A gift shop wants a desk ornament for adults who like to watch something move quietly while they work: a wooden narwhal that swims in place above a wooden box. It plays no music. At the touch of a switch a wave runs through the body from head to tail, over and over. The figure should look hand-made, with no hinges in sight.

It stands indoors on a desk, shelf or windowsill and runs for an hour or so at a time. Visitors, children among them, will take hold of the figure while it moves, and that must not break it. Owners change the cells themselves with an ordinary screwdriver; without a tool the cells must stay out of reach. The drive and the switch must be replaceable without cutting a glued joint.

The maker is a small woodworking shop. It has no money for moulds or dies, and two people do all the assembly at a bench with simple jigs.

| Target | Value |
|---|---|
| Yearly volume | 400 |
| Base on the desk | at most 90 × 65 mm |
| Overall, at any point of the stroke | at most 190 mm long, 230 mm high |
| Body without tusk | at least 80 mm long |
| Rise and fall of head and tail | at least 15 mm |
| Pace | 30 strokes a minute |
| Supply | household cells, 3 V, 0.3 W |
| Running time on a set of cells | 20 h |
| Mass with cells | at most 250 g |
| Figure held by hand while running | no damage |
| Cost, parts and labour | at most €40 |

# The design

**What makes it swim**

The figure is tiny. Five walnut pieces and a tusk come to about 6 g, so three supports carry roughly 0.02 N each. Friction, not weight, sets the drive. A support that rubs in a guide with 0.7 N, my estimate for the worst moment, drags with 0.7 × 0.2 = 0.14 N. That rules out cams: they only push up, and 0.02 N of weight will not pull a rod down against 0.14 N of drag. A crank pushes and pulls, so I take a crank with three throws, each working one upright wire.

The outer throws are 9 mm and the middle one 6 mm. They stand 80° apart with the head leading, so head and tail are 160° apart and the wave runs backward. The outer wires move 18 mm at the crank and about 17 mm at the figure.

Each wire is fixed in a block that turns on its throw, so it rocks as it rises. If it were guided at the lid, 25 mm above the crank axis and 10 mm behind it, it would lean up to atan(10/25) + asin(9/26.9) = 41°. A small bridge 37 mm above the lid puts the guide 62 mm above the axis, and the lean stays between 1° and 17°. The remaining sway looks like swimming.

**The wires**

A held figure loads a wire as a strut. At the bottom of its stroke an outer wire is 71 mm long from crank pin to guide. In 0.8 mm steel it buckles at π² × 190,000 × 0.020 / 71² = 7.4 N; 0.6 mm wire would fail at 2.4 N. With 1 mm wire the same bend would press 2.4 times as hard on the guide. So 0.8 mm it is.

At the top of the stroke the front eye stands 57 mm above its guide. A side force of 0.7 N there gives 0.7 × 57 / 0.050 = 800 MPa, which soft stainless wire cannot take. The wires are hard 301 spring steel, bent on a jig.

The outer two are sprung by 4° against the outer ends of their guide slots, which holds the figure lengthwise. Each wire ends in an eye of 1.3 mm bore on a 1 mm pin in the figure's back flank, out of sight from the front. The eye can tilt 31°, and the sway asks for about 20°.

The guides are waxed slots in the walnut bar, with no bushes. That saves three turned pieces and their fitting, which the cost aim needs.

**Turning the crank, and letting go**

If I allow 0.3 N a wire and let all three pull at full lever together, the crank needs 0.3 × (9 + 6 + 9) = 7 mN·m. A 3 V N20 gearmotor at 200:1 turns at 30 rpm and is rated at 14 mN·m.

Motor and crank in line do not fit. The crank with its two supports takes 56.5 mm and the motor with its shaft 33 mm, together 89.5 mm; even a 90 mm box of 4 mm boards has only 82 mm inside. The motor therefore lies below the crank and parallel to it.

Gears between them would pass on the motor's stall torque of about 70 mN·m, and 70 / 6 = 12 N buckles a wire. A 1.5 mm round polyurethane belt on two equal pulleys slips first. I estimate 22 mN·m when new and 15 when relaxed, still to be tested. In mid-stroke a held wire then pushes with at most 22 / 6 = 3.7 N. Near the dead centres the force can climb, but less than 0.8 mm of travel is left there, and the wire should take that by bowing.

The crank is one 2 mm stainless wire with eight square bends. A crank built up from discs and pins would need many fitted joints. With 3.7 N at mid-span between bushes 53.5 mm apart, the stress is 3.7 × 53.5 / 4 / 0.785 = 63 MPa. The belt's pull can add 5 × 6.6 / 2 / 0.785 = 21 MPa there, and the torque bends a web with 22 / 0.785 = 28 MPa. The bulkhead's brass bush carries about 8 N including belt pull: 8 / (2 × 2.8) = 1.4 MPa.

The blocks are routed beech in two halves, pinned round the throw. Each fills its throw from bend to bend and needs no collars.

**Fitting it all in the box**

The cells come first. At 0.3 W and 3 V the drive takes 0.1 A. AAA cells of about 1 Ah last 10 h and AA cells of about 2 Ah last 20 h. Two C cells would add some 90 g and bring 180 g to 270 g. So AA, standing upright in a holder 58 mm long, which sets 60 mm inside and a box 68 mm high.

From back to front, the carrier board and cells take 20.5 mm and the swinging blocks 25.5 mm. With 1.3 mm clear behind and 0.65 mm in front, that fills 48 mm. Along the box, the crank and supports take 56.5 mm, the belt drive 6.6 mm and the toggle 7.8 mm, with about 0.5 mm on each side of it. The box comes out at 80 × 56 mm.

It is made of 4 mm walnut boards, laser-cut with finger joints. Back, switch end and lid are glued and pinned, front and head end only pinned, and the floor draws out. At 400 a year even a €4,000 mould would add €10 to each in its first year, a quarter of the cost aim. The hidden supports and cell carrier are beech, also laser-cut. Pulleys and bushes are turned; the motor's plate is laser-cut stainless sheet.

**A spine without hinges**

The body has five routed segments. Pin hinges would show on the flanks and allow no twist. I join the segments with two nylon cords of 0.7 mm, side by side inside the spine. A single cord would hold a segment only weakly against roll. With 6 mm free to bend, a pair gives about 2 × 2,500 × 0.0118 / 6 = 10 N·mm/rad, enough to keep the light middle from sagging by more than a degree or two. At the widest bend, 20° at the tail root (15° and the 5° slant of its holes), the cord strains by 0.35 × 0.35 / 6 = 2.0%. The cords bottom in their holes, which sets the gap of 0.7 mm without a gauge. The tusk is two soft steel wires of 0.6 mm, twisted together and blackened.

**Wiring, assembly and service**

Holder, motor and toggle each have a plugged lead to a small board on the head-end support. A resettable fuse on the board holds 0.5 A and trips at 1 A: it lets a stalled motor's 0.3 A pass and stops a short circuit beyond the board. The toggle's lead is clipped along the front wall.

The drive is built up on its bulkhead, and the bridge and toggle on the lid. Back, switch end and lid are then glued, and the drive's bulkhead is slid into its housing and pinned through the lid. With the front and head end open, each wire goes up through lid and bridge, eye first; its block is swung onto the throw and the cap is pinned on. The box is closed, the figure is pinned to the eyes, and the floor goes in last with the cells.

Two screws in the back hold the cell carrier, which is glued to the floor. Undo them and the floor draws out downward. The motor then drops from its open slot after two bolts, and the toggle comes down past the crank pulley once the motor is out. The motor's plate can also slide 2 mm to tighten the belt.

Crank, bushes and blocks sit deeper, and glued walls would shut them in. So the front, the head end and the bulkhead are held by pins alone. Screws would need thicker boards: a 2 mm wood screw has a 4 mm head, as wide as the whole edge. With the floor out, the leads unplugged and the figure off its wires, a workshop draws eight pins for the front, four more for the head end and two for the bulkhead, using sharp end nippers. The block caps are pinned the same way. A worn bush is renewed together with the head end or bulkhead that it is glued into, and a worn block together with its wire. Fresh pins go back into the same holes.

**Check against the brief**

- Base: met, 80.5 × 56 mm over the pin heads (limit 90 × 65).
- Overall: met, about 165 mm long with the tusk level and about 195 mm high with it raised (limits 190 and 230).
- Body: met, 89.5 mm (at least 80).
- Rise and fall: met, about 17 mm at head and tail (at least 15).
- Pace: 30 a minute at 3 V; to be tested, since it slows as the cells fade.
- Quiet running: not shown; the motor's hum in the wooden box has to be measured.
- Power: about 60 mA, or 0.18 W, expected; to be tested.
- Running time: 20 h at the full 0.3 W, with nothing to spare there; to be tested.
- Mass: met, estimated at 180 g (at most 250).
- Held figure: not met yet. The drive's push on it is to be tested, above all near the dead centres and with a new belt. Sideways, 0.7 N already gives 800 MPa in a wire and a child pulls harder, so a stop must limit how far the figure can be drawn aside. The soft tusk bends for good at 2 × 0.021 × 235 / 67 = 0.15 N on its tip: it must be made of spring wire, or the buyer must be asked whether bending it back will do.
- Cells behind a tool: met, two screws.
- Drive and switch replaceable: met. Motor, belt and toggle come out from below; crank, bushes and blocks come out once the 8 + 4 + 2 = 14 pins of front, head end and bulkhead and the 3 × 2 = 6 of the block caps are drawn. No glued joint is cut.
- Volume: 400 a year needs no mould or die.
- Cost: not costed; parts and bench time must be added up against the €40 before release. The plain wooden guides, one-piece crank and hidden beech serve it.

Weak spots: the blocks pass the front wall by only 0.65 mm, so the crank must be bent true on its jig, and the boards' warping on a sunny windowsill worked out. The belt relaxes to about twice the torque needed. The lid's slots are open to dust; a long run must settle whether they need a cover. Nippers that draw the box's pins mark the walnut round their heads.

design.py (build123d, millimetres) builds the pieces and their assembly, and ends with product, the parts list, where each made piece names the folder of its shop programs. Its other words: bodies: what moves as one, the first standing still; joins: how the copies of a body hold; joints: a tree, each at 0 in the pose drawn; holds_by: the pair that keeps a setting, or hand, or load; loops: pins that close a linkage; couples: gears, screws, belts and cables; cables: drawn only; order: each copy with the way it comes from, and how far; show: about six seconds of the product at work; along: threaded on before the wire is fixed; flexes: a piece that bends as the hinge; slings: cloth or cord fast to two bodies; bends: pressed aside as the other moves; in_place: wound, tied or threaded where it sits; limbs: a latch, tab or flap that bends as part of its piece; yearly: how many are made in a year; spec: the ratings, loads, sizes and flows of such a product; turn: leaves its place by turning; drives: what moves each axis; tools: tool points with their payload. Part 1 of 2:

FILE: design.py
"""Swimming narwhal automaton: a jointed walnut figure on three wires, which a motor-driven crank in the box lifts in turn."""

from math import atan, atan2, degrees, hypot, radians, sin, tan

from build123d import *


# Box: finger-jointed walnut boards. X runs from the head end to the switch end.
LENGTH, DEPTH, HEIGHT, BOARD = 80, 56, 68, 4
LONG_TAB, UPRIGHT_TAB, END_TAB = 20, 16, 12
FINGER_PLAY, FLOOR_PLAY = 0.15, 0.3  # the floor is not glued to the walls, and has its play on every side of a tab
EASE = 0.4  # sanded off the outer edges
INNER_X, INNER_Y, INNER_Z = LENGTH / 2 - BOARD, DEPTH / 2 - BOARD, HEIGHT / 2 - BOARD
PIN_D, PIN_LENGTH, PIN_HEAD, PIN_HEAD_HIGH = 1, 10, 1.5, 0.25
PIN_PILOT, PIN_PILOT_DEPTH = 0.8, 6.5
LONG_EDGE_PINS, END_EDGE_PINS, UPRIGHT_PINS = (-34, -18, 18, 34), (-16, 16), (-15, 15)

# Bridge, and the slots that the wires pass
BRIDGE_X, BRIDGE_LENGTH, BRIDGE_DEPTH, BRIDGE_HEIGHT, TONGUE = -8, 54, 16, 37, 8
POST_X = (BRIDGE_LENGTH - BOARD) / 2
POST_TENON, POST_TENON_Y = 3, 6  # two through the lid
LID_SLOT_PITCH, LID_SLOT_LENGTH, LID_SLOT_WIDTH, LID_SLOT_Y = 16, 24, 4, -5
GUIDE_PITCH, GUIDE_LENGTH, GUIDE_WIDTH = 17, 4.2, 1.2  # waxed; the outer wires lean on their slots' ends, which holds the figure lengthwise
GUIDE_LAND, GUIDE_FLARE = 0.5, 30  # the guide slots flare downward, so that the wires can rock
GUIDE_Z = HEIGHT + BRIDGE_HEIGHT - GUIDE_LAND / 2

# Toggle: MTS-102 size, M6 x 0.75 bush
SWITCH_X, SWITCH_Y, SWITCH_BUSH, SWITCH_HOLE, SWITCH_PROUD = 31.5, -12, 6, 6.3, 5
SWITCH_BODY, SWITCH_TAG, SWITCH_TAG_PITCH = (7.8, 13, 10), (0.8, 2.6, 3.5), 4.7
LEVER_PIVOT, LEVER_LENGTH, LEVER_THROW = 2.5, 13, 11
SWITCH_WASHER = 0.3

# Crank: one bent wire with three throws
CRANK_Y, CRANK_Z, CRANK_D, CRANK_BEND = -10, 43, 2, 2.5
THROWS, THROW_PITCH, THROW_PHASE = (9, 6, 9), 15, 80  # the head leads
CRANK_ANGLE = 50  # the front throw, from the top toward the front
CRANK_FROM, CRANK_TO = -35.4, 27
THROW_X = [BRIDGE_X + k * THROW_PITCH for k in (-1, 0, 1)]
BUSH_D, BUSH_BORE, BUSH_FLANGE, BUSH_FLANGE_THICK, BUSH_SEAT = 4, 2.1, 6, 0.6, 4.05
BUSH_MOUTH = 0.8  # countersunk, so that the crank floats in the cheek's bush with its first bend clear of the bore
END_PLAY, WASHER = 0.1, 0.3  # the crank is held at the bulkhead's bush, between its pulley and a washer on its last bend
SUPPORT, SUPPORT_X, HOUSING, HOUSING_PLAY, CHEEK_HEIGHT = 3, 17.5, 1, 0.2, 52  # beech; the bulkhead is housed in both long panels
HAND_WAY, LEAD_NOTCH = (4.5, 48), (-21, 11)  # y and z of the corners cut from the bulkhead: for a finger to the belt, and for the switch's lead
EDGE = 0.3  # lead-in chamfer on the crank and the turned pieces

# Big ends: a block fills its throw from bend to bend. Its cap is pinned on without glue, over the crank pin and the wire's hooked foot.
BLOCK_WIDE, BLOCK_THICK, BLOCK_ABOVE, BLOCK_BELOW, BLOCK_BORE = 10.5, 3, 9, 5, 2.2  # waxed
BLOCK_PINS, BLOCK_PIN_LENGTH = [(0, -3), (-2.5, 6)], 6
FOOT_Y, FOOT_HOOK, FOOT_BEND, FOOT_GROOVE, FOOT_GROOVE_DEPTH = 3.5, 3, 1.2, 1, 0.42

# Drive: N20 gearmotor on a tapped steel plate, round belt 1 : 1. With the floor out, two bolts let the motor slide down to tighten the belt, or drop from its slot.
MOTOR_Z, MOTOR_X, MOTOR_SLIDE = 18, SUPPORT_X + SUPPORT, 2  # slides so far down; the belt draws its bolts against the slots' upper ends
MOTOR_WIDE, MOTOR_FLAT, GEARBOX, MOTOR_LENGTH, MOTOR_PILOT, MOTOR_HOLES = 12, 10, 9, 24, 4, 9  # N20 standard
SHAFT_D, SHAFT_FLAT, SHAFT_LENGTH, MOTOR_TAGS, MOTOR_TAG_LENGTH = 3, 1, 9, 7.5, 2.5
PLATE, PLATE_WIDE, PLATE_HIGH, PLATE_BOLTS, MOTOR_PLAY = 2, 25, 12, 20, 0.5
BOLT, BOLT_LENGTH, BOLT_HOLE, MOTOR_SCREW_HOLE = 2, 6, 2.4, 1.8
PULLEY_PITCH, PULLEY_RIM, PULLEY_WIDE, PULLEY_PLAY, GROOVE_R = 14, 15, 3, 0.03, 1
BELT_D = 1.5  # polyurethane, stretched by 5%; the motor's slide takes it up to 9.5%
HUB_D, HUB_LENGTH, SET_SCREW, SET_SCREW_LENGTH, SET_SCREW_Z = 8, 3.5, 2, 3, -1.6
PULLEY_X = MOTOR_X + END_PLAY + HUB_LENGTH  # both rims end short of the toggle, which drops past them

# Cells: their holder stands on the floor, which draws out downward once the two back screws are undone
CARRIER, CARRIER_WIDE, CARRIER_HEIGHT, CARRIER_TENON, CARRIER_WING = 5, 34, 59, 5, 11  # the wing takes the lead's clamp
BACK_SCREWS = [(3.5, 19), (-3.5, -19)]  # x and z from the middle of the back
BACK_SINK, BACK_SCREW_HEAD, BACK_SCREW_HOLE = 6.4, 5.5, 3.4
INSERT_D, INSERT_HOLE = 4.25, 4.2  # drawn at the root of its knurl, whose teeth, 4.6 across, bite into the beech
HOLDER_LENGTH, HOLDER_WIDE, HOLDER_HIGH, HOLDER_WALL, HOLDER_SCREWS = 58, 32, 14, 1.2, 22
CELL_D, CELL_LENGTH, CELL_PITCH, CELL_STUD = 14.3, 50.3, 15.3, 1  # IEC LR6
HOLDER_PILOT = 1.4

# Wiring: cells, motor and toggle each plug into a junction board on the cheek, just inside the floor
PCB_WIDE, PCB_HIGH, PCB_THICK, PCB_Z, PCB_SCREWS, SOCKET_PITCH = 42, 14, 1.6, 22, 36, 10
FUSE, FUSE_AT = (3.2, 1.6, 0.8), (0, 5)  # 1206 case, above the sockets' solder tails
SOCKET, PLUG, PLUG_DEPTH, PLUG_KEY, PLUG_GRIP, CONTACT_PITCH = (7.9, 6, 5.5), (5.8, 6.85, 4.5), 4.85, 1.4, 0.04, 2  # JST PH, two poles
WIRING_SCREW, WIRING_SCREW_HOLE = 2, 2.2  # for the board and the clamp
WIRING_INSERT_D, WIRING_INSERT_HOLE, WIRING_INSERT_LENGTH = 3.25, 3.2, 3  # drawn at the root of its knurl, like the carrier's
LEAD_D, LEAD_Z, LEAD_BEND, LEG_D, CAPACITOR_LEG = 1.2, 8, 4.5, 0.5, 6
CLIP, CLIP_BASE, CLIP_WAY = 8, 0.8, (2.6, 1.4)
CLAMP_AT, CLAMP_WIDE, CLAMP_REACH, CLAMP_WAY = (-23.5, 14), 5, 4.4, 1.1  # squeezes the holder's two leads

# Figure. X runs toward the tail in each segment, from the joint ahead of it (in the head: from the neck).
HEAD_LENGTH, CHEST_LENGTH, BELLY_LENGTH, STOCK_LENGTH, TAIL_LENGTH = 18, 13.5, 14, 15, 29
GIRTHS = [(15.5, 17.4), (14, 15.4), (10.5, 11.4), (6, 6)]  # width and height at the four joints
BACK_FLAT, FLANK_FLAT, FACET_BLEND = 0.42, 0.45, 0.25  # shares of the section
GAP, CROWN = 0.7, 4  # between two segments, on the spine; the radius that blends each face's two bevels
SOFTEN = 0.3  # sanded off the edges of the figure and the bridge
BEVELS = [(2, 2), (4, 6), (5, 3), (6, 2)]  # of the faces at each joint: toward the back, toward the belly
# Each joint is two springy nylon cords side by side, which clock the segments and keep the spine from sagging.
# They bottom in their holes, which sets the gap; they are glued there only, and bend in the wider, dry reliefs.
CORD_D, CORD_LENGTH, CORD_FREE, CORD_HOLE, CORD_RELIEF, CORD_SPREADS = 0.7, 12, 6, 0.8, 1.5, (4, 4, 4, 2.6)
TAIL_SET = 5  # the tail's holes are slanted, so that it rests raised
TAIL_ROOT, TAIL_TIP, TAIL_CHAMFER, TAIL_CHAMFER_LENGTH = 5.5, 4, 1.2, 9
FLUKE_START, FLUKE_WAIST, FLUKE_SPAN = 9, (19, 8), 24.4
FLUKE_HOLLOW, FLUKE_LOBE, FLUKE_NOTCH = (27.7, 8), (27.3, 3), 26
FIN_THICK, FIN_CHORD, FIN_SPAN, FIN_TIP_X, FIN_TIP_R, FIN_EDGE = 2.5, 6.5, 17, 3, 1.3, 1
FIN_AT, FIN_DROOP = (6.5, 7, -1), 32
FIN_ROOT, FIN_PLAY = 3, 0.1
STRAND_D, TUSK_LAY, TUSK_LENGTH, TUSK_RISE, TUSK_DROOP = 0.6, 10, 67, 0.1, 12.5  # two soft wires, twisted together
TUSK_ROOT, TUSK_HOLE = 6, 1.3
STRAND_RADIUS, STRAND_EDGE = STRAND_D / 2, 0.1

# Wires: each ends in an eye on a pin in the figure's back flank
WIRE_D, EYE_RADIUS, EYE_CURL = 0.8, 1.05, 280  # an eye can tilt 31 degrees on its pin, and the figure's sway asks for 20
WIRE_LEANS = (-1, -1, 1)  # the end of its guide slot that each lies on
WIRE_PRELOAD = (4, 0, 4)  # degrees by which each is sprung against that end
WIRE_SPRING = 74  # from the crank pin to where a wire stands free of the bridge
EYES = [(-7, 9.1, 1), (10, 7.2, 1.3), (12, 5.6, 0)]  # under the pins' heads, on head, belly and tail
FLANK_PIN_D, FLANK_PIN_LENGTH, FLANK_PIN_HEAD = 1, 6, 2.2

NECK_AT, HEAD_YAW, HEAD_PITCH, HEAD_ROLL = (-36, 5.5, 151.8), -13.3, 34.3, -16.3
BENDS = (2, 8, 11, 11)

LOW = (Align.CENTER, Align.CENTER, Align.MIN)
HIGH = (Align.CENTER, Align.CENTER, Align.MAX)
SIDES = (-1, 1)


def spot(place, *point):
    """Where a point of a placed piece lies."""
    return (place * Pos(*point)).position


def way(place, *direction):
    """Where a direction of a placed piece points."""
    return spot(place, *direction) - place.position


def along_x(x, y=0, z=0):
    """The place of a round piece whose axis lies along +X."""
    return Pos(x, y, z) * Rot(0, 90, 0)


def upright(x, y=0, z=0):
    """The place of a board that stands across the box, its top face toward +X."""
    return Location(Plane((x, y, z), x_dir=(0, 1, 0), z_dir=(1, 0, 0)))


SEGMENTS = [Pos(NECK_AT) * Rot(Z=HEAD_YAW) * Rot(Y=HEAD_PITCH) * Rot(X=HEAD_ROLL)]
for reach, bend in zip((0, CHEST_LENGTH, BELLY_LENGTH, STOCK_LENGTH), BENDS):
    SEGMENTS.append(SEGMENTS[-1] * Pos(reach, 0, 0) * Rot(Y=-bend))
CORD_SEATS = [Rot(), Rot(), Rot(), Rot(Y=TAIL_SET)]  # how the cords lie in the segment behind each joint
CARRIED = SEGMENTS[::2]
TUSK = Pos(-HEAD_LENGTH, 0, TUSK_RISE) * Rot(Y=-90 - TUSK_DROOP)
FINS = [Pos(FIN_AT[0], side * FIN_AT[1], FIN_AT[2]) * Rot(X=90 - side * (90 + FIN_DROOP)) for side in SIDES]

THROW_AT = [spot(Rot(X=CRANK_ANGLE + k * THROW_PHASE), THROW_X[k], 0, throw) for k, throw in enumerate(THROWS)]
CRANK_PINS = [throw + Vector(0, CRANK_Y, CRANK_Z) for throw in THROW_AT]
BLOCKS = [Pos(pin) * Rot(X=degrees(atan2(pin.Y, GUIDE_Z - pin.Z))) for pin in CRANK_PINS]  # each aims its wire at the guide slot
EYE_AT = [Plane(block.position, z_dir=way(block, 0, 1, 0)).intersect(Axis(spot(segment, *eye), way(segment, 0, 1, 0))) for block, segment, eye in zip(BLOCKS, CARRIED, EYES)]

LID_PINS = [(x, side * (DEPTH - BOARD) / 2) for x in LONG_EDGE_PINS for side in SIDES] + [(side * (LENGTH - BOARD) / 2, y) for y in END_EDGE_PINS for side in SIDES]
BULKHEAD_PINS = [(SUPPORT_X + SUPPORT / 2, y) for y in END_EDGE_PINS]  # through the lid
END_PINS = [(side * (DEPTH - BOARD) / 2, z) for z in UPRIGHT_PINS for side in SIDES]
MORTISES = [(BRIDGE_X + end * POST_X, side * POST_TENON_Y) for end in SIDES for side in SIDES]
LID_SLOTS = [(BRIDGE_X + k * LID_SLOT_PITCH, LID_SLOT_Y) for k in (-1, 0, 1)]
GUIDES = [(k * GUIDE_PITCH, 0) for k in (-1, 0, 1)]
TENONS = [side * (CARRIER_WIDE - CARRIER_TENON) / 2 for side in SIDES]
HOLDER_Z = BOARD + CARRIER_HEIGHT / 2
GUIDED = [Vector(BRIDGE_X + x + lean * (GUIDE_LENGTH - WIRE_D - 0.1) / 2, y, GUIDE_Z) for (x, y), lean in zip(GUIDES, WIRE_LEANS)]


# Box. A board lies on z = 0, its outer face up.


def sanded(wide, high):
    """The outside of the box round one board, with its edges eased."""
    with BuildPart() as box:
        with Locations((0, 0, BOARD)):
            Box(wide, high, 3 * BOARD, align=HIGH)
        fillet(box.edges(), EASE)
    return box.part


def pilot(d, depth):
    """A drilled hole from the origin down, with the drill's point."""
    with BuildPart() as hole:
        Cylinder(d / 2, depth, align=HIGH)
        with Locations((0, 0, -depth)):
            Cone(0, d / 2, 0.3 * d, align=HIGH)
    return hole.part


def long_outline():
    with BuildSketch() as outline:
        Rectangle(2 * INNER_X, 2 * INNER_Z)
        Rectangle(LONG_TAB, HEIGHT)
        Rectangle(LENGTH, UPRIGHT_TAB)
    return outline.sketch


def long_pilots():
    """The mouths of the pin holes in a long panel's edges."""
    top = [Pos(x, INNER_Z, BOARD / 2) * Rot(X=-90) for x in LONG_EDGE_PINS]
    return top + [Pos(side * INNER_X, z, BOARD / 2) * Rot(Y=side * 90) for z in UPRIGHT_PINS for side in SIDES]


def long_panel(housing_x):
    with BuildPart() as panel:
        extrude(long_outline(), BOARD)
        add(sanded(LENGTH, HEIGHT), mode=Mode.INTERSECT)
        with Locations((housing_x, 0, 0)):  # housing for the bulkhead
            Box(SUPPORT + HOUSING_PLAY, HEIGHT, HOUSING, align=LOW, mode=Mode.SUBTRACT)
        with Locations(*long_pilots()):
            add(pilot(PIN_PILOT, PIN_PILOT_DEPTH), mode=Mode.SUBTRACT)
    return panel.part


def make_front_panel():
    return long_panel(SUPPORT_X + SUPPORT / 2)


def make_back_panel():
    with BuildPart() as panel:
        add(long_panel(-SUPPORT_X - SUPPORT / 2))
        with Locations(*[(-x, z, BOARD) for x, z in BACK_SCREWS]):
            CounterSinkHole(BACK_SCREW_HOLE / 2, BACK_SINK / 2, counter_sink_angle=90)
    return panel.part


def end_outline():
    with BuildSketch() as outline:
        Rectangle(DEPTH, 2 * INNER_Z)
        Rectangle(END_TAB, HEIGHT)
        with GridLocations(DEPTH, 0, 2, 1):
            Rectangle(2 * BOARD, UPRIGHT_TAB + FINGER_PLAY, mode=Mode.SUBTRACT)
    return outline.sketch


def end_pilots():
    return [Pos(y, INNER_Z, BOARD / 2) * Rot(X=-90) for y in END_EDGE_PINS]


def make_end_panel():
    with BuildPart() as panel:
        extrude(end_outline(), BOARD)
        add(sanded(DEPTH, HEIGHT), mode=Mode.INTERSECT)
        with Locations(*[(y, z, BOARD) for y, z in END_PINS]):
            Hole(PIN_D / 2)
        with Locations(*end_pilots()):
            add(pilot(PIN_PILOT, PIN_PILOT_DEPTH), mode=Mode.SUBTRACT)
    return panel.part


def deck_outline(wider, deeper):
    """Lid and floor, notched for the tabs of the four walls."""
    with BuildSketch() as outline:
        Rectangle(LENGTH, DEPTH)
        with GridLocations(0, DEPTH, 1, 2):
            Rectangle(LONG_TAB + wider, 2 * (BOARD + deeper), mode=Mode.SUBTRACT)
        with GridLocations(LENGTH, 0, 2, 1):
            Rectangle(2 * (BOARD + deeper), END_TAB + wider, mode=Mode.SUBTRACT)
    return outline.sketch


def lid_outline():
    with BuildSketch() as outline:
        add(deck_outline(FINGER_PLAY, 0))
        with Locations(*MORTISES):
            Rectangle(BOARD + FINGER_PLAY, POST_TENON + FINGER_PLAY, mode=Mode.SUBTRACT)
        with Locations(*LID_SLOTS):
            SlotOverall(LID_SLOT_LENGTH, LID_SLOT_WIDTH, rotation=90, mode=Mode.SUBTRACT)
        with Locations((SWITCH_X, SWITCH_Y)):
            Circle(SWITCH_HOLE / 2, mode=Mode.SUBTRACT)
    return outline.sketch


def make_lid():
    with BuildPart() as lid:
        extrude(lid_outline(), BOARD)
        add(sanded(LENGTH, DEPTH), mode=Mode.INTERSECT)
        with Locations(*[(x, y, BOARD) for x, y in LID_PINS + BULKHEAD_PINS]):
            Hole(PIN_D / 2)
    return lid.part


def floor_outline():
    with BuildSketch() as outline:
        add(deck_outline(2 * FLOOR_PLAY, FLOOR_PLAY))
        with Locations(*[(x, CARRIER / 2 - INNER_Y) for x in TENONS]):  # mortises for the cell carrier
            Rectangle(CARRIER_TENON + FINGER_PLAY, CARRIER + FINGER_PLAY, mode=Mode.SUBTRACT)
    return outline.sketch


def make_floor():
    with BuildPart() as floor:
        extrude(floor_outline(), BOARD)
        add(sanded(LENGTH, DEPTH), mode=Mode.INTERSECT)
    return floor.part


def nail(length):
    with BuildPart() as pin:
        with BuildSketch(Plane.XZ):
            with BuildLine():
                Polyline((PIN_HEAD / 2, 0), (PIN_D / 2, 0), (PIN_D / 2, PIN_D - length), (0, -length), (0, PIN_HEAD_HIGH))
                TangentArc((0, PIN_HEAD_HIGH), (PIN_HEAD / 2, 0), tangent=(1, 0))
            make_face()
        revolve(axis=Axis.Z)
    return pin.part


def make_panel_pin():
    return nail(PIN_LENGTH)


# Bridge


def post_outline():
    with BuildSketch() as outline:
        Rectangle(BRIDGE_DEPTH, BRIDGE_HEIGHT, align=(Align.CENTER, Align.MIN))
        with GridLocations(2 * POST_TENON_Y, 0, 2, 1):
            Rectangle(POST_TENON, 2 * BOARD)
        with Locations((0, BRIDGE_HEIGHT)):
            Rectangle(TONGUE + FINGER_PLAY, 2 * BOARD, mode=Mode.SUBTRACT)
    return outline.sketch


POST_PILOT = Pos(0, BRIDGE_HEIGHT - BOARD, BOARD / 2) * Rot(X=-90)


def make_post():
    with BuildPart() as post:
        extrude(post_outline(), BOARD)
        fillet(post.edges().filter_by(Axis.Y).group_by(SortBy.LENGTH)[-1], SOFTEN)
        with Locations(POST_PILOT):
            add(pilot(PIN_PILOT, PIN_PILOT_DEPTH), mode=Mode.SUBTRACT)
    return post.part


def bar_outline():
    with BuildSketch() as outline:
        Rectangle(BRIDGE_LENGTH - 2 * BOARD, BRIDGE_DEPTH)
        Rectangle(BRIDGE_LENGTH, TONGUE)
    return outline.sketch


def make_bridge_bar():
    flare = (BOARD - GUIDE_LAND) * tan(radians(GUIDE_FLARE))
    with BuildPart() as bar:
        extrude(bar_outline(), BOARD)
        fillet(bar.edges().filter_by(Axis.X).group_by(SortBy.LENGTH)[-1], SOFTEN)
        with BuildSketch():
            with Locations(*GUIDES):
                SlotOverall(GUIDE_LENGTH, GUIDE_WIDTH)
        extrude(amount=BOARD, mode=Mode.SUBTRACT)
        with BuildSketch():
            with Locations(*GUIDES):
                SlotOverall(GUIDE_LENGTH + 2 * flare, GUIDE_WIDTH + 2 * flare)
        extrude(amount=BOARD - GUIDE_LAND, taper=GUIDE_FLARE, mode=Mode.SUBTRACT)
        with Locations(*[(side * POST_X, 0, BOARD) for side in SIDES]):
            Hole(PIN_D / 2)
    return bar.part




def crank_corners():
    """The corners of the crank's centre line, from the head end."""
    webs = [THROW_X[0] - THROW_PITCH / 2, *[x + THROW_PITCH / 2 for x in THROW_X]]
    stops, runs = [CRANK_FROM, *webs, CRANK_TO], [Vector(), *THROW_AT, Vector()]
    return [Vector(x, run.Y, run.Z) for k, run in enumerate(runs) for x in stops[k:k + 2]]


def make_crank():
    with BuildPart() as crank:
        with BuildLine() as path:
            corners = crank_corners()
            at = corners[0]
            for before, corner, after in zip(corners, corners[1:], corners[2:]):
                heading = (corner - before).normalized()
                Line(at, corner - heading * CRANK_BEND)
                at = corner + (after - corner).normalized() * CRANK_BEND
                TangentArc(corner - heading * CRANK_BEND, at, tangent=heading)
            Line(at, corners[-1])
        with BuildSketch(Plane.YZ.offset(CRANK_FROM)):
            Circle(CRANK_D / 2)
        sweep(path=path.wire())
        ends = crank.edges().filter_by(GeomType.CIRCLE).sort_by(Axis.X)
        chamfer([ends[0], ends[-1]], EDGE)
    return crank.part


def block_outline():
    with BuildSketch() as outline:
        with Locations((0, -BLOCK_BELOW)):
            Rectangle(BLOCK_WIDE, BLOCK_ABOVE + BLOCK_BELOW, align=(Align.CENTER, Align.MIN))
    return outline.sketch


def half_block(hand, pin_hole):
    """One half of a big end, its split face on z = 0. The wire's hook points toward +X in the block, and toward -X in the cap."""
    rise = FOOT_GROOVE / 2 - FOOT_GROOVE_DEPTH
    with BuildPart() as half:
        extrude(block_outline(), -BLOCK_THICK)
        Cylinder(BLOCK_BORE / 2, BLOCK_WIDE, rotation=(0, 90, 0), mode=Mode.SUBTRACT)
        with BuildLine() as groove:
            FilletPolyline((0, BLOCK_ABOVE + 1, rise), (0, FOOT_Y, rise), (hand * BLOCK_WIDE, FOOT_Y, rise), radius=FOOT_BEND)
        with BuildSketch(Plane(groove.wire() @ 0, z_dir=groove.wire() % 0)):
            Circle(FOOT_GROOVE / 2)
        sweep(path=groove.wire(), mode=Mode.SUBTRACT)
        with Locations(*[(hand * x, y) for x, y in BLOCK_PINS]):
            Hole(pin_hole / 2)
    return half.part


def make_block():
    return half_block(1, PIN_PILOT)


def make_block_cap():
    return half_block(-1, PIN_D)


def make_block_pin():
    return nail(BLOCK_PIN_LENGTH)


def make_bush():
    with BuildPart() as bush:
        Cylinder(BUSH_D / 2, SUPPORT, align=LOW)
        Cylinder(BUSH_FLANGE / 2, BUSH_FLANGE_THICK, align=HIGH)
        chamfer(bush.edges().filter_by(GeomType.CIRCLE).sort_by(Axis.Z)[-1], EDGE)
        with Locations(Pos(0, 0, -BUSH_FLANGE_THICK) * Rot(X=180)):
            CounterSinkHole(BUSH_BORE / 2, BUSH_BORE / 2 + BUSH_MOUTH, counter_sink_angle=90)
    return bush.part


def cheek_outline():
    with BuildSketch() as outline:
        with Locations((0, HEIGHT - BOARD)):
            Rectangle(2 * INNER_Y - 0.2, CHEEK_HEIGHT, align=(Align.CENTER, Align.MAX))
    return outline.sketch


PCB_HOLES = [(side * PCB_SCREWS / 2, 0) for side in SIDES]
CHEEK_INSERTS = [(y, PCB_Z + z) for y, z in PCB_HOLES]


def make_cheek():
    with BuildPart() as cheek:
        extrude(cheek_outline(), SUPPORT)
        with Locations((CRANK_Y, CRANK_Z, SUPPORT)):
            Hole(BUSH_SEAT / 2)
        with Locations(*[(y, z, SUPPORT) for y, z in CHEEK_INSERTS]):
            Hole(WIRING_INSERT_HOLE / 2)
    return cheek.part


BOLTS = [(CRANK_Y + side * PLATE_BOLTS / 2, MOTOR_Z) for side in SIDES]


def bulkhead_outline():
    with BuildSketch() as outline:
        with Locations((0, HEIGHT - BOARD)):
            Rectangle(2 * (INNER_Y + HOUSING - HOUSING_PLAY), 2 * INNER_Z - FLOOR_PLAY, align=(Align.CENTER, Align.MAX))
        with Locations((CRANK_Y, MOTOR_Z + MOTOR_FLAT / 2 + MOTOR_PLAY)):
            Rectangle(MOTOR_WIDE + 2 * MOTOR_PLAY, HEIGHT, align=(Align.CENTER, Align.MAX), mode=Mode.SUBTRACT)
        with Locations(*[(y, z - MOTOR_SLIDE / 2) for y, z in BOLTS]):
            SlotCenterToCenter(MOTOR_SLIDE, BOLT_HOLE, rotation=90, mode=Mode.SUBTRACT)
        with Locations(HAND_WAY):
            Rectangle(DEPTH, HEIGHT, align=(Align.MIN, Align.MAX), mode=Mode.SUBTRACT)
        with Locations(LEAD_NOTCH):
            Rectangle(DEPTH, HEIGHT, align=(Align.MAX, Align.MAX), mode=Mode.SUBTRACT)
    return outline.sketch


def make_bulkhead():
    with BuildPart() as bulkhead:
        extrude(bulkhead_outline(), SUPPORT)
        with Locations((CRANK_Y, CRANK_Z, SUPPORT)):
            Hole(BUSH_SEAT / 2)
        with Locations(*[Pos(y, HEIGHT - BOARD, SUPPORT / 2) * Rot(X=-90) for y in END_EDGE_PINS]):
            add(pilot(PIN_PILOT, PIN_PILOT_DEPTH), mode=Mode.SUBTRACT)
    return bulkhead.part




def plate_outline():
    with BuildSketch() as outline:
        RectangleRounded(PLATE_WIDE, PLATE_HIGH, 2)
        Circle(MOTOR_PILOT / 2 + 0.1, mode=Mode.SUBTRACT)
    return outline.sketch


def make_motor_plate():
    with BuildPart() as plate:
        extrude(plate_outline(), PLATE)
        with GridLocations(MOTOR_HOLES, 0, 2, 1):
            Hole(MOTOR_SCREW_HOLE / 2)
        with GridLocations(PLATE_BOLTS, 0, 2, 1):
            Hole(BOLT / 2)
    return plate.part


def make_motor():
    with BuildPart() as motor:
        Box(MOTOR_WIDE, MOTOR_FLAT, GEARBOX, align=HIGH)
        with BuildSketch():
            Circle(MOTOR_WIDE / 2)
            Rectangle(MOTOR_WIDE, MOTOR_FLAT, mode=Mode.INTERSECT)
        extrude(amount=-MOTOR_LENGTH)
        Cylinder(MOTOR_PILOT / 2, 0.7, align=LOW)
        with Locations(*[(side * MOTOR_TAGS / 2, 0, -MOTOR_LENGTH) for side in SIDES]):
            Box(0.4, 1.6, MOTOR_TAG_LENGTH, align=HIGH)
        Cylinder(SHAFT_D / 2 + 0.02, GEARBOX, mode=Mode.SUBTRACT)
        with GridLocations(MOTOR_HOLES, 0, 2, 1):
            Hole(0.8, 3)
    return motor.part


def make_motor_shaft():
    with BuildPart() as shaft:
        Cylinder(SHAFT_D / 2, SHAFT_LENGTH, align=LOW)
        Cylinder(SHAFT_D / 2, GEARBOX / 2, align=HIGH)
        with Locations((SHAFT_FLAT, 0, 2)):
            Box(SHAFT_D, SHAFT_D, SHAFT_LENGTH, align=(Align.MIN, Align.CENTER, Align.MIN), mode=Mode.SUBTRACT)
    return shaft.part


GROOVE_ROOT = PULLEY_PITCH - BELT_D


def pulley(shaft):
    with BuildPart() as wheel:
        Cylinder(PULLEY_RIM / 2, PULLEY_WIDE, align=LOW)
        Cylinder(HUB_D / 2, HUB_LENGTH, align=HIGH)
        with BuildSketch(Plane.XZ):
            with Locations((PULLEY_RIM / 2, PULLEY_WIDE / 2)):
                SlotOverall(PULLEY_RIM - GROOVE_ROOT, 2 * GROOVE_R)
        revolve(axis=Axis.Z, mode=Mode.SUBTRACT)
        with Locations(Pos(0, 0, PULLEY_WIDE), Pos(0, 0, -HUB_LENGTH) * Rot(X=180)):
            CounterSinkHole((shaft + PULLEY_PLAY) / 2, shaft / 2 + EDGE, counter_sink_angle=90)
        with Locations(along_x(0, 0, SET_SCREW_Z)):
            Cylinder(SET_SCREW / 2, HUB_D, align=LOW, mode=Mode.SUBTRACT)
    return wheel.part


def make_crank_pulley():
    return pulley(CRANK_D)


def make_motor_pulley():
    return pulley(SHAFT_D)


def make_belt():
    with BuildPart() as belt:
        with BuildSketch(mode=Mode.PRIVATE) as run:
            SlotCenterToCenter(CRANK_Z - MOTOR_Z, PULLEY_PITCH, rotation=90)
        with BuildSketch(Plane.XZ):
            with Locations((PULLEY_PITCH / 2, 0)):
                Circle(BELT_D / 2)
        sweep(path=run.wire())
    return belt.part


def machine_screw(d, length, head, high, sunk=False):
    """A cross-recessed screw, its head on z = 0; a countersunk head lies under it."""
    with BuildPart() as screw:
        Cylinder(d / 2, length, align=HIGH)
        if sunk:
            Cone(d / 2, head / 2, (head - d) / 2, align=HIGH)
        else:
            Cylinder(head / 2, high, align=LOW)
            fillet(screw.edges().sort_by(Axis.Z)[-1], high / 2)
        with Locations((0, 0, high)):
            for turn in (0, 90):
                Box(0.55 * head, 0.12 * head, 0.3 * d, rotation=(0, 0, turn), align=HIGH, mode=Mode.SUBTRACT)
    return screw.part


def make_motor_screw():
    return machine_screw(1.6, 4, 3.2, 1.3)


def make_plate_bolt():
    with BuildPart() as bolt:
        Cylinder(BOLT / 2, BOLT_LENGTH, align=HIGH)
        Cylinder(1.9, 2, align=LOW)
        with BuildSketch(Plane.XY.offset(2)):
            RegularPolygon(0.75, 6, major_radius=False)
        extrude(amount=-1.1, mode=Mode.SUBTRACT)
    return bolt.part


def make_plate_washer():
    with BuildPart() as washer:
        Cylinder(2.5, WASHER, align=LOW)
        Hole(1.1)
    return washer.part


def make_crank_washer():
    return make_plate_washer()


def make_set_screw():
    with BuildPart() as screw:
        Cylinder(SET_SCREW / 2, SET_SCREW_LENGTH, align=HIGH)
        chamfer(screw.edges().sort_by(Axis.Z)[0], 0.25)
        with BuildSketch():
            RegularPolygon(0.45, 6, major_radius=False)
        extrude(amount=-1.2, mode=Mode.SUBTRACT)
    return screw.part


# Cells and switch


def carrier_outline():
    with BuildSketch() as outline:
        with Locations((-CARRIER_WING / 2, 0)):
            Rectangle(CARRIER_WIDE + CARRIER_WING, CARRIER_HEIGHT)
        with Locations(*[(x, -CARRIER_HEIGHT / 2) for x in TENONS]):
            Rectangle(CARRIER_TENON, 2 * BOARD)
    return outline.sketch


INSERTS = [(x, HEIGHT / 2 + z - HOLDER_Z) for x, z in BACK_SCREWS]
HOLDER_HOLES = [(0, side * HOLDER_SCREWS / 2) for side in SIDES]


def make_cell_carrier():
    with BuildPart() as carrier:
        extrude(carrier_outline(), CARRIER)
        with Locations(*[(x, y, CARRIER) for x, y in INSERTS]):
            Hole(INSERT_HOLE / 2)
        with Locations(*[(x, y, CARRIER) for x, y in HOLDER_HOLES]):
            Hole(HOLDER_PILOT / 2)
        with Locations((*CLAMP_AT, CARRIER)):
            Hole(WIRING_INSERT_HOLE / 2)
    return carrier.part


def make_insert():
    with BuildPart() as insert:
        Cylinder(INSERT_D / 2, CARRIER, align=LOW)
        Hole(1.5)
    return insert.part


def make_back_screw():
    return machine_screw(3, 8, BACK_SCREW_HEAD, 0, sunk=True)


CELL_ROOM, CELL_AXIS = HOLDER_LENGTH - 2 * HOLDER_WALL, HOLDER_WALL + CELL_D / 2
CELLS = [Pos(side * CELL_PITCH / 2, side * (CELL_ROOM / 2 - CELL_STUD - CELL_LENGTH), CELL_AXIS) * Rot(X=-side * 90) for side in SIDES]
HOLDER_TAGS = [Vector(-HOLDER_WIDE / 2, 3 - HOLDER_LENGTH / 2, z) for z in (2, 5)]


def make_cell_holder():
    with BuildPart() as holder:
        Box(HOLDER_WIDE, HOLDER_LENGTH, HOLDER_HIGH, align=LOW)
        with Locations(*[cell * Pos(0, 0, CELL_LENGTH + CELL_STUD) for cell in CELLS]):
            Cylinder(CELL_D / 2, CELL_ROOM, align=HIGH, mode=Mode.SUBTRACT)
        with Locations((0, 0, CELL_AXIS + 2.5)):  # the side walls reach just over the cells' middles
            Box(HOLDER_WIDE, CELL_ROOM, HOLDER_HIGH, align=LOW, mode=Mode.SUBTRACT)
        with Locations((0, 0, HOLDER_WALL)):
            Box(CELL_PITCH, CELL_ROOM, HOLDER_HIGH, align=LOW, mode=Mode.SUBTRACT)
        with Locations(*CELLS):  # contact springs
            Cone(4, 2.5, CELL_ROOM - CELL_LENGTH - CELL_STUD, align=HIGH)
        with Locations(*[cell * Pos(0, 0, CELL_LENGTH) for cell in CELLS]):
            Cylinder(2.5, CELL_STUD, align=LOW)
        with Locations(*HOLDER_TAGS):
            Box(3, 0.4, 2, align=(Align.MAX, Align.CENTER, Align.CENTER))
        with Locations(*[(x, y, HOLDER_WALL) for x, y in HOLDER_HOLES]):
            CounterSinkHole(1.1, 2, counter_sink_angle=90)
    return holder.part


def make_holder_screw():
    with BuildPart() as screw:
        add(machine_screw(2, 2.6, 4, 0, sunk=True))
        with Locations((0, 0, -2.6)):
            Cone(0.1, 1, 2.4, align=HIGH)
    return screw.part


def make_cell():
    with BuildPart() as cell:
        Cylinder(CELL_D / 2, CELL_LENGTH - 1.2, align=LOW)
        chamfer(cell.edges().filter_by(GeomType.CIRCLE), 0.4)
        Cylinder(2.55, CELL_LENGTH, align=LOW)
    return cell.part


LEVER_BALL = 1.9


def make_switch():
    with BuildPart() as switch:
        with Locations((0, 0, -BOARD)):
            Cylinder(SWITCH_BUSH / 2, BOARD + SWITCH_PROUD, align=LOW)
            chamfer(switch.edges().sort_by(Axis.Z)[-1], 0.6)
            Box(*SWITCH_BODY, align=HIGH)
        with Locations(*[(0, k * SWITCH_TAG_PITCH, -BOARD - SWITCH_BODY[2]) for k in (-1, 0, 1)]):
            Box(*SWITCH_TAG, align=HIGH)
        with Locations((0, 0, LEVER_PIVOT)):
            Sphere(LEVER_BALL + 0.02, mode=Mode.SUBTRACT)
            Cylinder(LEVER_BALL - 0.15, SWITCH_PROUD, align=LOW, mode=Mode.SUBTRACT)
    return switch.part


def make_switch_lever():
    with BuildPart() as lever:
        Cone(1.1, 1.4, LEVER_LENGTH, align=LOW)
        fillet(lever.edges().sort_by(Axis.Z)[-1], 1.2)
        Sphere(LEVER_BALL)
    return lever.part


def make_switch_washer():
    with BuildPart() as washer:
        Cylinder(5, SWITCH_WASHER, align=LOW)
        Hole(SWITCH_HOLE / 2)
    return washer.part


def make_switch_nut():
    with BuildPart() as nut:
        with BuildSketch():
            Circle(5.3)
            with PolarLocations(5.3, 32):
                Rectangle(0.55, 0.55, rotation=45, mode=Mode.SUBTRACT)
        extrude(amount=1.5)
        Cylinder(3.9, 2.8, align=LOW)
        chamfer(nut.edges().sort_by(Axis.Z)[-1], 0.4)
        Hole(SWITCH_BUSH / 2)
    return nut.part




def make_capacitor():
    """A dipped disc with two legs toward +X."""
    with BuildPart() as capacitor:
        Cylinder(2.25, 2)
        fillet(capacitor.edges().filter_by(GeomType.CIRCLE), 0.8)
        for side in SIDES:
            with BuildLine() as path:
                FilletPolyline((0, side), (2.25, side * MOTOR_TAGS / 2), (CAPACITOR_LEG, side * MOTOR_TAGS / 2), radius=1)
            with BuildSketch(Plane(path.wire() @ 0, z_dir=path.wire() % 0)):
                Circle(LEG_D / 2)
            sweep(path=path.wire())
    return capacitor.part


SOCKETS = [(k * SOCKET_PITCH, 1 - PCB_HIGH / 2) for k in (-1, 0, 1)]  # the mouths of those for toggle, motor and cells


def make_junction_board():
    with BuildPart() as board:
        Box(PCB_WIDE, PCB_HIGH, PCB_THICK, align=LOW)
        with Locations(*PCB_HOLES):
            Hole(WIRING_SCREW_HOLE / 2)
    return board.part


def make_fuse():
    with BuildPart() as fuse:
        Box(*FUSE, align=LOW)
    return fuse.part


def make_plug():
    """It lies as in its socket, whose mouth is the origin and faces -Y."""
    with BuildPart() as plug:
        with Locations((0, PLUG_DEPTH, SOCKET[2] / 2)):
            Box(*PLUG, align=(Align.CENTER, Align.MAX, Align.CENTER))
            Box(PLUG_KEY, PLUG_DEPTH, SOCKET[2] / 2, align=(Align.CENTER, Align.MAX, Align.MIN))
        with BuildSketch(Plane.XZ):
            with Locations(*[(side * CONTACT_PITCH / 2, SOCKET[2] / 2) for side in SIDES]):
                Rectangle(LEAD_D + 0.2, LEAD_D + 0.6)
        extrude(amount=PLUG[1], mode=Mode.SUBTRACT)
    return plug.part


def make_socket():
    with BuildPart() as socket:
        Box(*SOCKET, align=(Align.CENTER, Align.MIN, Align.MIN))
        with Locations((0, PLUG_DEPTH, SOCKET[2] / 2)):
            Box(PLUG[0] - PLUG_GRIP, *PLUG[1:], align=(Align.CENTER, Align.MAX, Align.CENTER), mode=Mode.SUBTRACT)
            Box(PLUG_KEY + 0.2, PLUG_DEPTH, SOCKET[2], align=(Align.CENTER, Align.MAX, Align.MIN), mode=Mode.SUBTRACT)
        with Locations(*[(side * CONTACT_PITCH / 2, SOCKET[1]) for side in SIDES]):  # solder tails
            Box(0.5, 2.5, 0.3, align=(Align.CENTER, Align.MIN, Align.MIN))
    return socket.part


def make_wiring_screw():
    return machine_screw(WIRING_SCREW, 4, 4, 1.6)


def make_wiring_insert():
    with BuildPart() as insert:
        Cylinder(WIRING_INSERT_D / 2, WIRING_INSERT_LENGTH, align=HIGH)
        Hole(WIRING_SCREW / 2)
    return insert.part


def make_lead_clamp():
    with BuildPart() as clamp:
        with Locations((CLAMP_REACH, 0)):
            Box(CLAMP_REACH + CLAMP_WIDE / 2, CLAMP_WIDE, CLIP_BASE, align=(Align.MAX, Align.CENTER, Align.MIN))
            Box(2 * (LEAD_D + CLIP_BASE), CLAMP_WIDE, CLAMP_WAY + CLIP_BASE, align=LOW)
            Box(2 * LEAD_D, CLAMP_WIDE, CLAMP_WAY, align=LOW, mode=Mode.SUBTRACT)
        Hole(WIRING_SCREW_HOLE / 2)
    return clamp.part


def make_lead_clip():
    wide, high = CLIP_WAY
    with BuildPart() as clip:
        Box(CLIP, CLIP, CLIP_BASE, align=LOW)
        Box(CLIP / 2, wide + 2 * CLIP_BASE, high + 2 * CLIP_BASE, align=LOW)
        with Locations((0, 0, CLIP_BASE)):
            Box(CLIP, wide, high, align=LOW, mode=Mode.SUBTRACT)
            Box(CLIP, wide, high / 2, align=(Align.CENTER, Align.MIN, Align.MIN), mode=Mode.SUBTRACT)  # the hook's mouth
    return clip.part


# Figure


def facets(wide, high):
    """The trunk's section: flat back, belly and flanks, with broad blended chamfers between them."""
    quarter = [(wide / 2, FLANK_FLAT * high / 2), (BACK_FLAT * wide / 2, high / 2)]
    half = quarter + [(-y, z) for y, z in reversed(quarter)]
    with BuildSketch() as section:
        Polygon(*half, *[(-y, -z) for y, z in half], align=None)
        fillet(section.vertices(), FACET_BLEND * wide)
    return section.sketch


def face_line(x, toward, bevels):
    """A segment's end at the joint x, seen from the side: from above the back to below the belly. The segment lies on the side 'toward'."""
    reach = GIRTHS[0][1]
    return [(x + toward * (GAP / 2 + abs(z) * tan(radians(bevel))), z) for z, bevel in ((reach, bevels[0]), (0, 0), (-reach, bevels[1]))]


def between_joints(front, rear):
    """The room that a segment has between two such ends."""
    with BuildPart() as room:
        with BuildSketch(Plane.XZ) as side:
            Polygon(*reversed(rear), *front, align=None)
            fillet(side.vertices().group_by(Axis.Y)[1], CROWN)
        extrude(amount=GIRTHS[0][0], both=True)
    return room.part


def rims(segment):
    """The edges between a segment's flanks and its joint faces."""
    return [edge for edge in segment.edges() if edge.bounding_box().size.X < 3 and hypot(edge.center().Y, edge.center().Z) > 2]


def cord_mouths(joint, x, toward):
    """Where the two cords' holes cross the joint at x. The segment lies on the side 'toward'."""
    seat = CORD_SEATS[joint] if toward > 0 else Rot()
    return [Pos(x, side * CORD_SPREADS[joint] / 2, 0) * seat * Rot(Y=-90 * toward) for side in SIDES]


def cord_holes(joint, x, toward):
    return [mouth * pilot(d, length / 2) for mouth in cord_mouths(joint, x, toward) for d, length in ((CORD_RELIEF, CORD_FREE), (CORD_HOLE, CORD_LENGTH))]


def flank_mouth(eye):
    """Under the head of a flank pin."""
    return Pos(eye) * Rot(X=-90)


def make_head():
    wide, high = GIRTHS[0]
    with BuildPart() as head:
        Sphere(HEAD_LENGTH)
        scale(by=(1, wide / 2 / HEAD_LENGTH, high / 2 / HEAD_LENGTH), about=(0, 0, 0))
        add(between_joints(face_line(-2 * HEAD_LENGTH, 1, BEVELS[0]), face_line(0, -1, BEVELS[0])), mode=Mode.INTERSECT)
        fillet(rims(head), SOFTEN)
        add(cord_holes(0, 0, -1), mode=Mode.SUBTRACT)
        add(TUSK * Pos(0, 0, 1) * pilot(TUSK_HOLE, TUSK_ROOT + 1), mode=Mode.SUBTRACT)
        add(flank_mouth(EYES[0]) * pilot(PIN_PILOT, FLANK_PIN_LENGTH), mode=Mode.SUBTRACT)
    return head.part


def trunk(joint, length):
    """The segment behind that joint."""
    with BuildPart() as segment:
        loft([Plane.YZ.offset(x) * facets(*GIRTHS[joint + k]).face() for k, x in enumerate((0, length))], ruled=True)
        add(between_joints(face_line(0, 1, BEVELS[joint]), face_line(length, -1, BEVELS[joint + 1])), mode=Mode.INTERSECT)
        fillet(rims(segment), SOFTEN)
        add(cord_holes(joint, 0, 1) + cord_holes(joint + 1, length, -1), mode=Mode.SUBTRACT)
    return segment.part


def socket_outline():
    with BuildSketch() as outline:
        RectangleRounded(FIN_CHORD + FIN_PLAY, FIN_THICK + FIN_PLAY, FIN_EDGE)
    return outline.sketch


def make_chest():
    with BuildPart() as chest:
        add(trunk(0, CHEST_LENGTH))
        for fin in FINS:
            extrude(fin * Plane.XZ.offset(FIN_ROOT).location * socket_outline(), -2 * FIN_ROOT, mode=Mode.SUBTRACT)
    return chest.part


def make_belly():
    with BuildPart() as belly:
        add(trunk(1, BELLY_LENGTH))
        add(flank_mouth(EYES[1]) * pilot(PIN_PILOT, FLANK_PIN_LENGTH), mode=Mode.SUBTRACT)
    return belly.part


def make_stock():
    return trunk(2, STOCK_LENGTH)


def tail_outline():
    half, tip = GIRTHS[-1][0] / 2, (TAIL_LENGTH, FLUKE_SPAN / 2)
    with BuildSketch() as outline:
        with BuildLine():
            Polyline((GAP / 2, 0), (GAP / 2, half), (FLUKE_START, half))
            flare = TangentArc((FLUKE_START, half), FLUKE_WAIST, tangent=(1, 0))
            TangentArc(FLUKE_WAIST, tip, tangent=flare % 1)
            hollow = ThreePointArc(tip, FLUKE_HOLLOW, FLUKE_LOBE)
            TangentArc(FLUKE_LOBE, (FLUKE_NOTCH, 0), tangent=hollow % 1)
            mirror(about=Plane.XZ)
        make_face()
    return outline.sketch

def make_tail():
    half = GIRTHS[-1][0] / 2
    with BuildPart() as tail:
        extrude(tail_outline(), TAIL_ROOT / 2, both=True)
        with Locations(Pos(TAIL_CHAMFER_LENGTH, 0, TAIL_ROOT / 2) * Rot(Y=degrees(atan2(TAIL_ROOT - TAIL_TIP, TAIL_LENGTH - TAIL_CHAMFER_LENGTH)))):  # the flukes thin toward their edge
            Box(2 * TAIL_LENGTH, 2 * FLUKE_SPAN, TAIL_ROOT, align=LOW, mode=Mode.SUBTRACT)
        for side in SIDES:  # the stock's chamfers run out into the flukes
            for up in SIDES:
                with Locations(Pos(TAIL_CHAMFER_LENGTH, side * half, up * TAIL_ROOT / 2) * Rot(X=90 - up * 90 - side * up * 45) * Rot(Y=-degrees(atan2(TAIL_CHAMFER * sin(radians(45)), TAIL_CHAMFER_LENGTH)))):
                    Box(TAIL_LENGTH, TAIL_ROOT, 2, align=(Align.MAX, Align.CENTER, Align.MIN), mode=Mode.SUBTRACT)
        add(cord_holes(3, 0, 1), mode=Mode.SUBTRACT)
        with Locations(flank_mouth(EYES[2])):
            Hole(PIN_PILOT / 2, 2 * FLUKE_START)
    return tail.part


def fin_outline():
    lead, trail, tip = (-FIN_CHORD / 2, 0), (FIN_CHORD / 2, 0), Vector(FIN_TIP_X, FIN_SPAN - FIN_TIP_R)
    with BuildSketch() as outline:
        with BuildLine():
            Polyline(lead, (lead[0], -FIN_ROOT), (trail[0], -FIN_ROOT), trail)
            for start, side in ((lead, -1), (trail, 1)):  # arcs from the root that touch the round tip
                across, along = tip.X - start[0], tip.Y
                radius = (across**2 + along**2 - FIN_TIP_R**2) / (2 * (across + side * FIN_TIP_R))
                centre = Vector(start[0] + radius, 0)
                TangentArc(start, centre + (tip - centre).normalized() * radius, tangent=(0, 1))
            ends = vertices().sort_by(Axis.Y)[-2:]
            ThreePointArc(ends[0], tip + Vector(0, FIN_TIP_R), ends[1])
        make_face()
    return outline.sketch


def make_fin():
    with BuildPart() as fin:
        extrude(fin_outline(), FIN_THICK / 2, both=True)
        fillet([edge for edge in fin.edges() if abs(edge.center().Z) > FIN_THICK / 4 and edge.center().Y > 0.1 - FIN_ROOT], FIN_EDGE)
    return fin.part


def make_tusk_strand():
    with BuildPart() as strand:
        with BuildLine():
            lay = Helix(TUSK_LAY, TUSK_LENGTH + TUSK_ROOT, STRAND_RADIUS)
        with BuildSketch(Plane(lay @ 0, z_dir=lay % 0)):
            Circle(STRAND_D / 2)
        sweep(path=lay, is_frenet=True)
        chamfer(strand.faces().filter_by(GeomType.PLANE).edges(), STRAND_EDGE)  # blunts the tip
    return strand.part


def spine_cord(bend):
    """A cord across a joint, as it lies in the segment behind it."""
    with BuildPart() as cord:
        with BuildLine() as path:
            FilletPolyline((CORD_LENGTH / 2, 0, 0), (0, 0, 0), spot(Rot(Y=bend), -CORD_LENGTH / 2, 0, 0), radius=CORD_FREE / radians(bend))
        with BuildSketch(Plane.YZ.offset(CORD_LENGTH / 2)):
            Circle(CORD_D / 2)
        sweep(path=path.wire())
    return cord.part


def make_neck_cord():
    return spine_cord(BENDS[0])


def make_chest_cord():
    return spine_cord(BENDS[1])


def make_spine_cord():
    return spine_cord(BENDS[2])


def make_tail_cord():
    return spine_cord(BENDS[3] - TAIL_SET)


def bow(start, end, curl):
    """The arc from a place, along its Z, that ends in a curl toward the head round a point: radius and angle, both negative toward the head."""
    x, _, rise = spot(start.inverse(), end)
    radius = (x**2 + rise**2 - curl**2) / (2 * (x + curl))
    return radius, degrees(atan(rise / (radius - x)))


def bows(k):
    """A wire's two bows: from its block to the guide, and from there to its eye."""
    lower = bow(BLOCKS[k] * Pos(0, 0, BLOCK_ABOVE), GUIDED[k], 0)
    return lower, bow(Pos(GUIDED[k] - CRANK_PINS[k]) * BLOCKS[k] * Rot(Y=lower[1]), EYE_AT[k], EYE_RADIUS)


def wire_line(k):
    """Hook, foot, bows and eye, all in one plane."""
    with BuildLine() as path:
        FilletPolyline((FOOT_HOOK, FOOT_Y), (0, FOOT_Y), (0, BLOCK_ABOVE), radius=FOOT_BEND)
        at, heading = (0, BLOCK_ABOVE), (0, 1)
        for radius, angle in (*bows(k), (EYE_RADIUS, -EYE_CURL)):
            arc = JernArc(at, heading, abs(radius), -angle)
            at, heading = arc @ 1, arc % 1
    return path.wire()


def wire(k):
    with BuildPart() as rod:
        with BuildSketch(Plane((FOOT_HOOK, FOOT_Y), z_dir=(-1, 0, 0))):
            Circle(WIRE_D / 2)
        sweep(path=wire_line(k))
    return rod.part


def make_front_wire():
    return wire(0)


def make_middle_wire():
    return wire(1)


def make_tail_wire():
    return wire(2)


def make_flank_pin():
    with BuildPart() as pin:
        with BuildSketch(Plane.XZ):
            with BuildLine():
                Polyline((FLANK_PIN_HEAD / 2, 0), (FLANK_PIN_D / 2, 0), (FLANK_PIN_D / 2, FLANK_PIN_D - FLANK_PIN_LENGTH), (0, -FLANK_PIN_LENGTH), (0, FLANK_PIN_D))
                TangentArc((0, FLANK_PIN_D), (FLANK_PIN_HEAD / 2, 0), tangent=(1, 0))
            make_face()
        revolve(axis=Axis.Z)
    return pin.part


# Places
CRANK = Pos(0, CRANK_Y, CRANK_Z)
MOTOR = upright(MOTOR_X, CRANK_Y, MOTOR_Z)
SWITCH = Pos(SWITCH_X, SWITCH_Y, HEIGHT)
CARRIER_AT = Pos(0, INNER_Y, HOLDER_Z) * Rot(X=90)
HOLDER = CARRIER_AT * Pos(0, 0, CARRIER)
ENDS = [Rot(Z=90 - side * 90) * upright(INNER_X, 0, HEIGHT / 2) for side in SIDES]
RODS = [block * Rot(X=90) for block in BLOCKS]
PULLEYS = [upright(PULLEY_X, CRANK_Y, CRANK_Z), upright(PULLEY_X + PULLEY_WIDE, CRANK_Y, MOTOR_Z) * Rot(X=180)]
CORDS = [[segment * seat * Pos(0, side * spread / 2, 0) for side in SIDES] for segment, seat, spread in zip(SEGMENTS[1:], CORD_SEATS, CORD_SPREADS)]
PCB = upright(SUPPORT - INNER_X, 0, PCB_Z)
PLUGS = [PCB * Pos(x, y, PCB_THICK) for x, y in SOCKETS]
CLAMP = HOLDER * Pos(CLAMP_AT)
WIRING_SEATS = [*[(PCB * Pos(at), PCB_THICK) for at in PCB_HOLES], (CLAMP, CLIP_BASE)]
CLIPS = [Location(Plane(at, x_dir=along, z_dir=out)) for at, along, out in (  # the toggle's lead: on the switch end, and twice on the front
    ((INNER_X, -19, 25), (0, 0, -1), (-1, 0, 0)), ((11, -INNER_Y, LEAD_Z), (-1, 0, 0), (0, 1, 0)), ((-3, -INNER_Y, LEAD_Z), (-1, 0, 0), (0, 1, 0)))]
BRIDGE_TOP = HEIGHT + BRIDGE_HEIGHT

if __name__ == "__main__":
    end_panel, post, panel_pin, lead_clip = make_end_panel(), make_post(), make_panel_pin(), make_lead_clip()
    block, block_cap, block_pin, bush = make_block(), make_block_cap(), make_block_pin(), make_bush()
    motor_screw, plate_bolt, plate_washer, set_screw = make_motor_screw(), make_plate_bolt(), make_plate_washer(), make_set_screw()
    insert, back_screw, holder_screw, cell = make_insert(), make_back_screw(), make_holder_screw(), make_cell()
    socket, plug, wiring_screw, wiring_insert = make_socket(), make_plug(), make_wiring_screw(), make_wiring_insert()
    fin, tusk_strand, flank_pin = make_fin(), make_tusk_strand(), make_flank_pin()
    neck_cord, chest_cord, waist_cord, tail_cord = make_neck_cord(), make_chest_cord(), make_spine_cord(), make_tail_cord()
    assembly = Compound(children=[
        Pos(0, -INNER_Y, HEIGHT / 2) * Rot(X=90) * make_front_panel(),  # Front panel-1
        Pos(0, INNER_Y, HEIGHT / 2) * Rot(Z=180) * Rot(X=90) * make_back_panel(),  # Back panel-1
        *[place * end_panel for place in ENDS],  # End panel
        Pos(0, 0, HEIGHT - BOARD) * make_lid(),  # Lid-1
        Pos(0, 0, BOARD) * Rot(X=180) * make_floor(),  # Floor-1
        *[place * Pos(y, z, BOARD) * panel_pin for place in ENDS for y, z in END_PINS],  # Panel pin
        *[Pos(x, y, HEIGHT) * panel_pin for x, y in LID_PINS],  # Panel pin
        *[Pos(BRIDGE_X + side * POST_X, 0, BRIDGE_TOP) * panel_pin for side in SIDES],  # Panel pin
        *[Pos(x, y, HEIGHT) * panel_pin for x, y in BULKHEAD_PINS],  # Panel pin
        *[upright(BRIDGE_X + side * POST_X - BOARD / 2, 0, HEIGHT) * post for side in SIDES],  # Post
        Pos(BRIDGE_X, 0, BRIDGE_TOP - BOARD) * make_bridge_bar(),  # Bridge bar-1
        upright(-INNER_X) * make_cheek(),  # Cheek-1
        upright(SUPPORT_X) * make_bulkhead(),  # Bulkhead-1
        CRANK * Rot(Z=180) * along_x(INNER_X - SUPPORT) * bush,  # Bush-1
        CRANK * along_x(SUPPORT_X) * bush,  # Bush-2
        CRANK * make_crank(),  # Crank-1
        CRANK * along_x(SUPPORT_X - BUSH_FLANGE_THICK - END_PLAY - WASHER) * make_crank_washer(),  # Crank washer-1
        *[place * block for place in RODS],  # Block
        *[place * Rot(Y=180) * block_cap for place in RODS],  # Block cap
        *[place * Pos(x, y, BLOCK_THICK) * block_pin for place in RODS for x, y in BLOCK_PINS],  # Block pin
        MOTOR * make_motor_plate(),  # Motor plate-1
        MOTOR * make_motor(),  # Motor-1
        MOTOR * make_motor_shaft(),  # Motor shaft-1
        *[MOTOR * Pos(side * MOTOR_HOLES / 2, 0, PLATE) * motor_screw for side in SIDES],  # Motor screw
        *[along_x(SUPPORT_X - WASHER, y, z) * Rot(X=180) * plate_bolt for y, z in BOLTS],  # Plate bolt
        *[along_x(SUPPORT_X, y, z) * Rot(X=180) * plate_washer for y, z in BOLTS],  # Plate washer
        PULLEYS[0] * make_crank_pulley(),  # Crank pulley-1
        PULLEYS[1] * make_motor_pulley(),  # Motor pulley-1
        *[place * along_x(seat + SET_SCREW_LENGTH, 0, SET_SCREW_Z) * set_screw for place, seat in zip(PULLEYS, (CRANK_D / 2, SHAFT_FLAT))],  # Set screw
        upright(PULLEY_X + PULLEY_WIDE / 2, CRANK_Y, (CRANK_Z + MOTOR_Z) / 2) * make_belt(),  # Belt-1
        Pos(MOTOR_X - MOTOR_LENGTH - MOTOR_TAG_LENGTH - CAPACITOR_LEG, CRANK_Y, MOTOR_Z) * make_capacitor(),  # Capacitor-1
        CARRIER_AT * make_cell_carrier(),  # Cell carrier-1
        *[CARRIER_AT * Pos(x, y, 0) * insert for x, y in INSERTS],  # Insert
        *[Pos(x, (DEPTH - BACK_SINK + BACK_SCREW_HEAD) / 2, HEIGHT / 2 + z) * Rot(X=-90) * back_screw for x, z in BACK_SCREWS],  # Back screw
        HOLDER * make_cell_holder(),  # Cell holder-1
        *[HOLDER * Pos(x, y, HOLDER_WALL) * holder_screw for x, y in HOLDER_HOLES],  # Holder screw
        *[HOLDER * place * cell for place in CELLS],  # Cell
        SWITCH * make_switch(),  # Switch-1
        SWITCH * Pos(0, 0, LEVER_PIVOT) * Rot(X=-LEVER_THROW) * make_switch_lever(),  # Switch lever-1
        SWITCH * make_switch_washer(),  # Switch washer-1
        SWITCH * Pos(0, 0, SWITCH_WASHER) * make_switch_nut(),  # Switch nut-1
        PCB * make_junction_board(),  # Junction board-1
        PCB * Pos(*FUSE_AT, PCB_THICK) * make_fuse(),  # Fuse-1
        *[place * socket for place in PLUGS],  # Socket
        *[place * plug for place in PLUGS],  # Plug
        *[place * wiring_insert for place, _ in WIRING_SEATS],  # Wiring insert
        *[place * Pos(0, 0, thick) * wiring_screw for place, thick in WIRING_SEATS],  # Wiring screw
        CLAMP * make_lead_clamp(),  # Lead clamp-1
        *[place * lead_clip for place in CLIPS],  # Lead clip
        RODS[0] * make_front_wire(),  # Front wire-1
        RODS[1] * make_middle_wire(),  # Middle wire-1
        RODS[2] * make_tail_wire(),  # Tail wire-1
        SEGMENTS[0] * make_head(),  # Head-1
        SEGMENTS[1] * make_chest(),  # Chest-1
        SEGMENTS[2] * make_belly(),  # Belly-1
        SEGMENTS[3] * make_stock(),  # Stock-1
        SEGMENTS[4] * make_tail(),  # Tail-1
        *[place * neck_cord for place in CORDS[0]],  # Neck cord
        *[place * chest_cord for place in CORDS[1]],  # Chest cord
        *[place * waist_cord for place in CORDS[2]],  # Spine cord
        *[place * tail_cord for place in CORDS[3]],  # Tail cord
        *[SEGMENTS[1] * place * fin for place in FINS],  # Fin
        *[SEGMENTS[0] * TUSK * Pos(0, 0, 0.1 - TUSK_ROOT) * Rot(Z=turn) * tusk_strand for turn in (0, 180)],  # Tusk strand
        *[place * flank_mouth(eye) * flank_pin for place, eye in zip(CARRIED, EYES)],  # Flank pin
    ])


def copies(name, first, last=None):
    return [f"{name}-{k}" for k in (range(first, last + 1) if last else range(1, first + 1))]


def made(material, finish, *names, **more):
    return {name: {"folder": name.lower().replace(" ", "_"), "material": material, "finish": finish, **more} for name in names}


def thread(male, d, pitch, start, end):
    return {"male": male, "d": d, "pitch": pitch, "from": start, "to": end}


def put(what, side, travel):
    return {"put": what, "from": side, "travel": travel}


def lead(colour, points):
    return {"d": LEAD_D, "finish": f"{colour} plastic", "through": [["box", at, heading] for at, heading in points]}
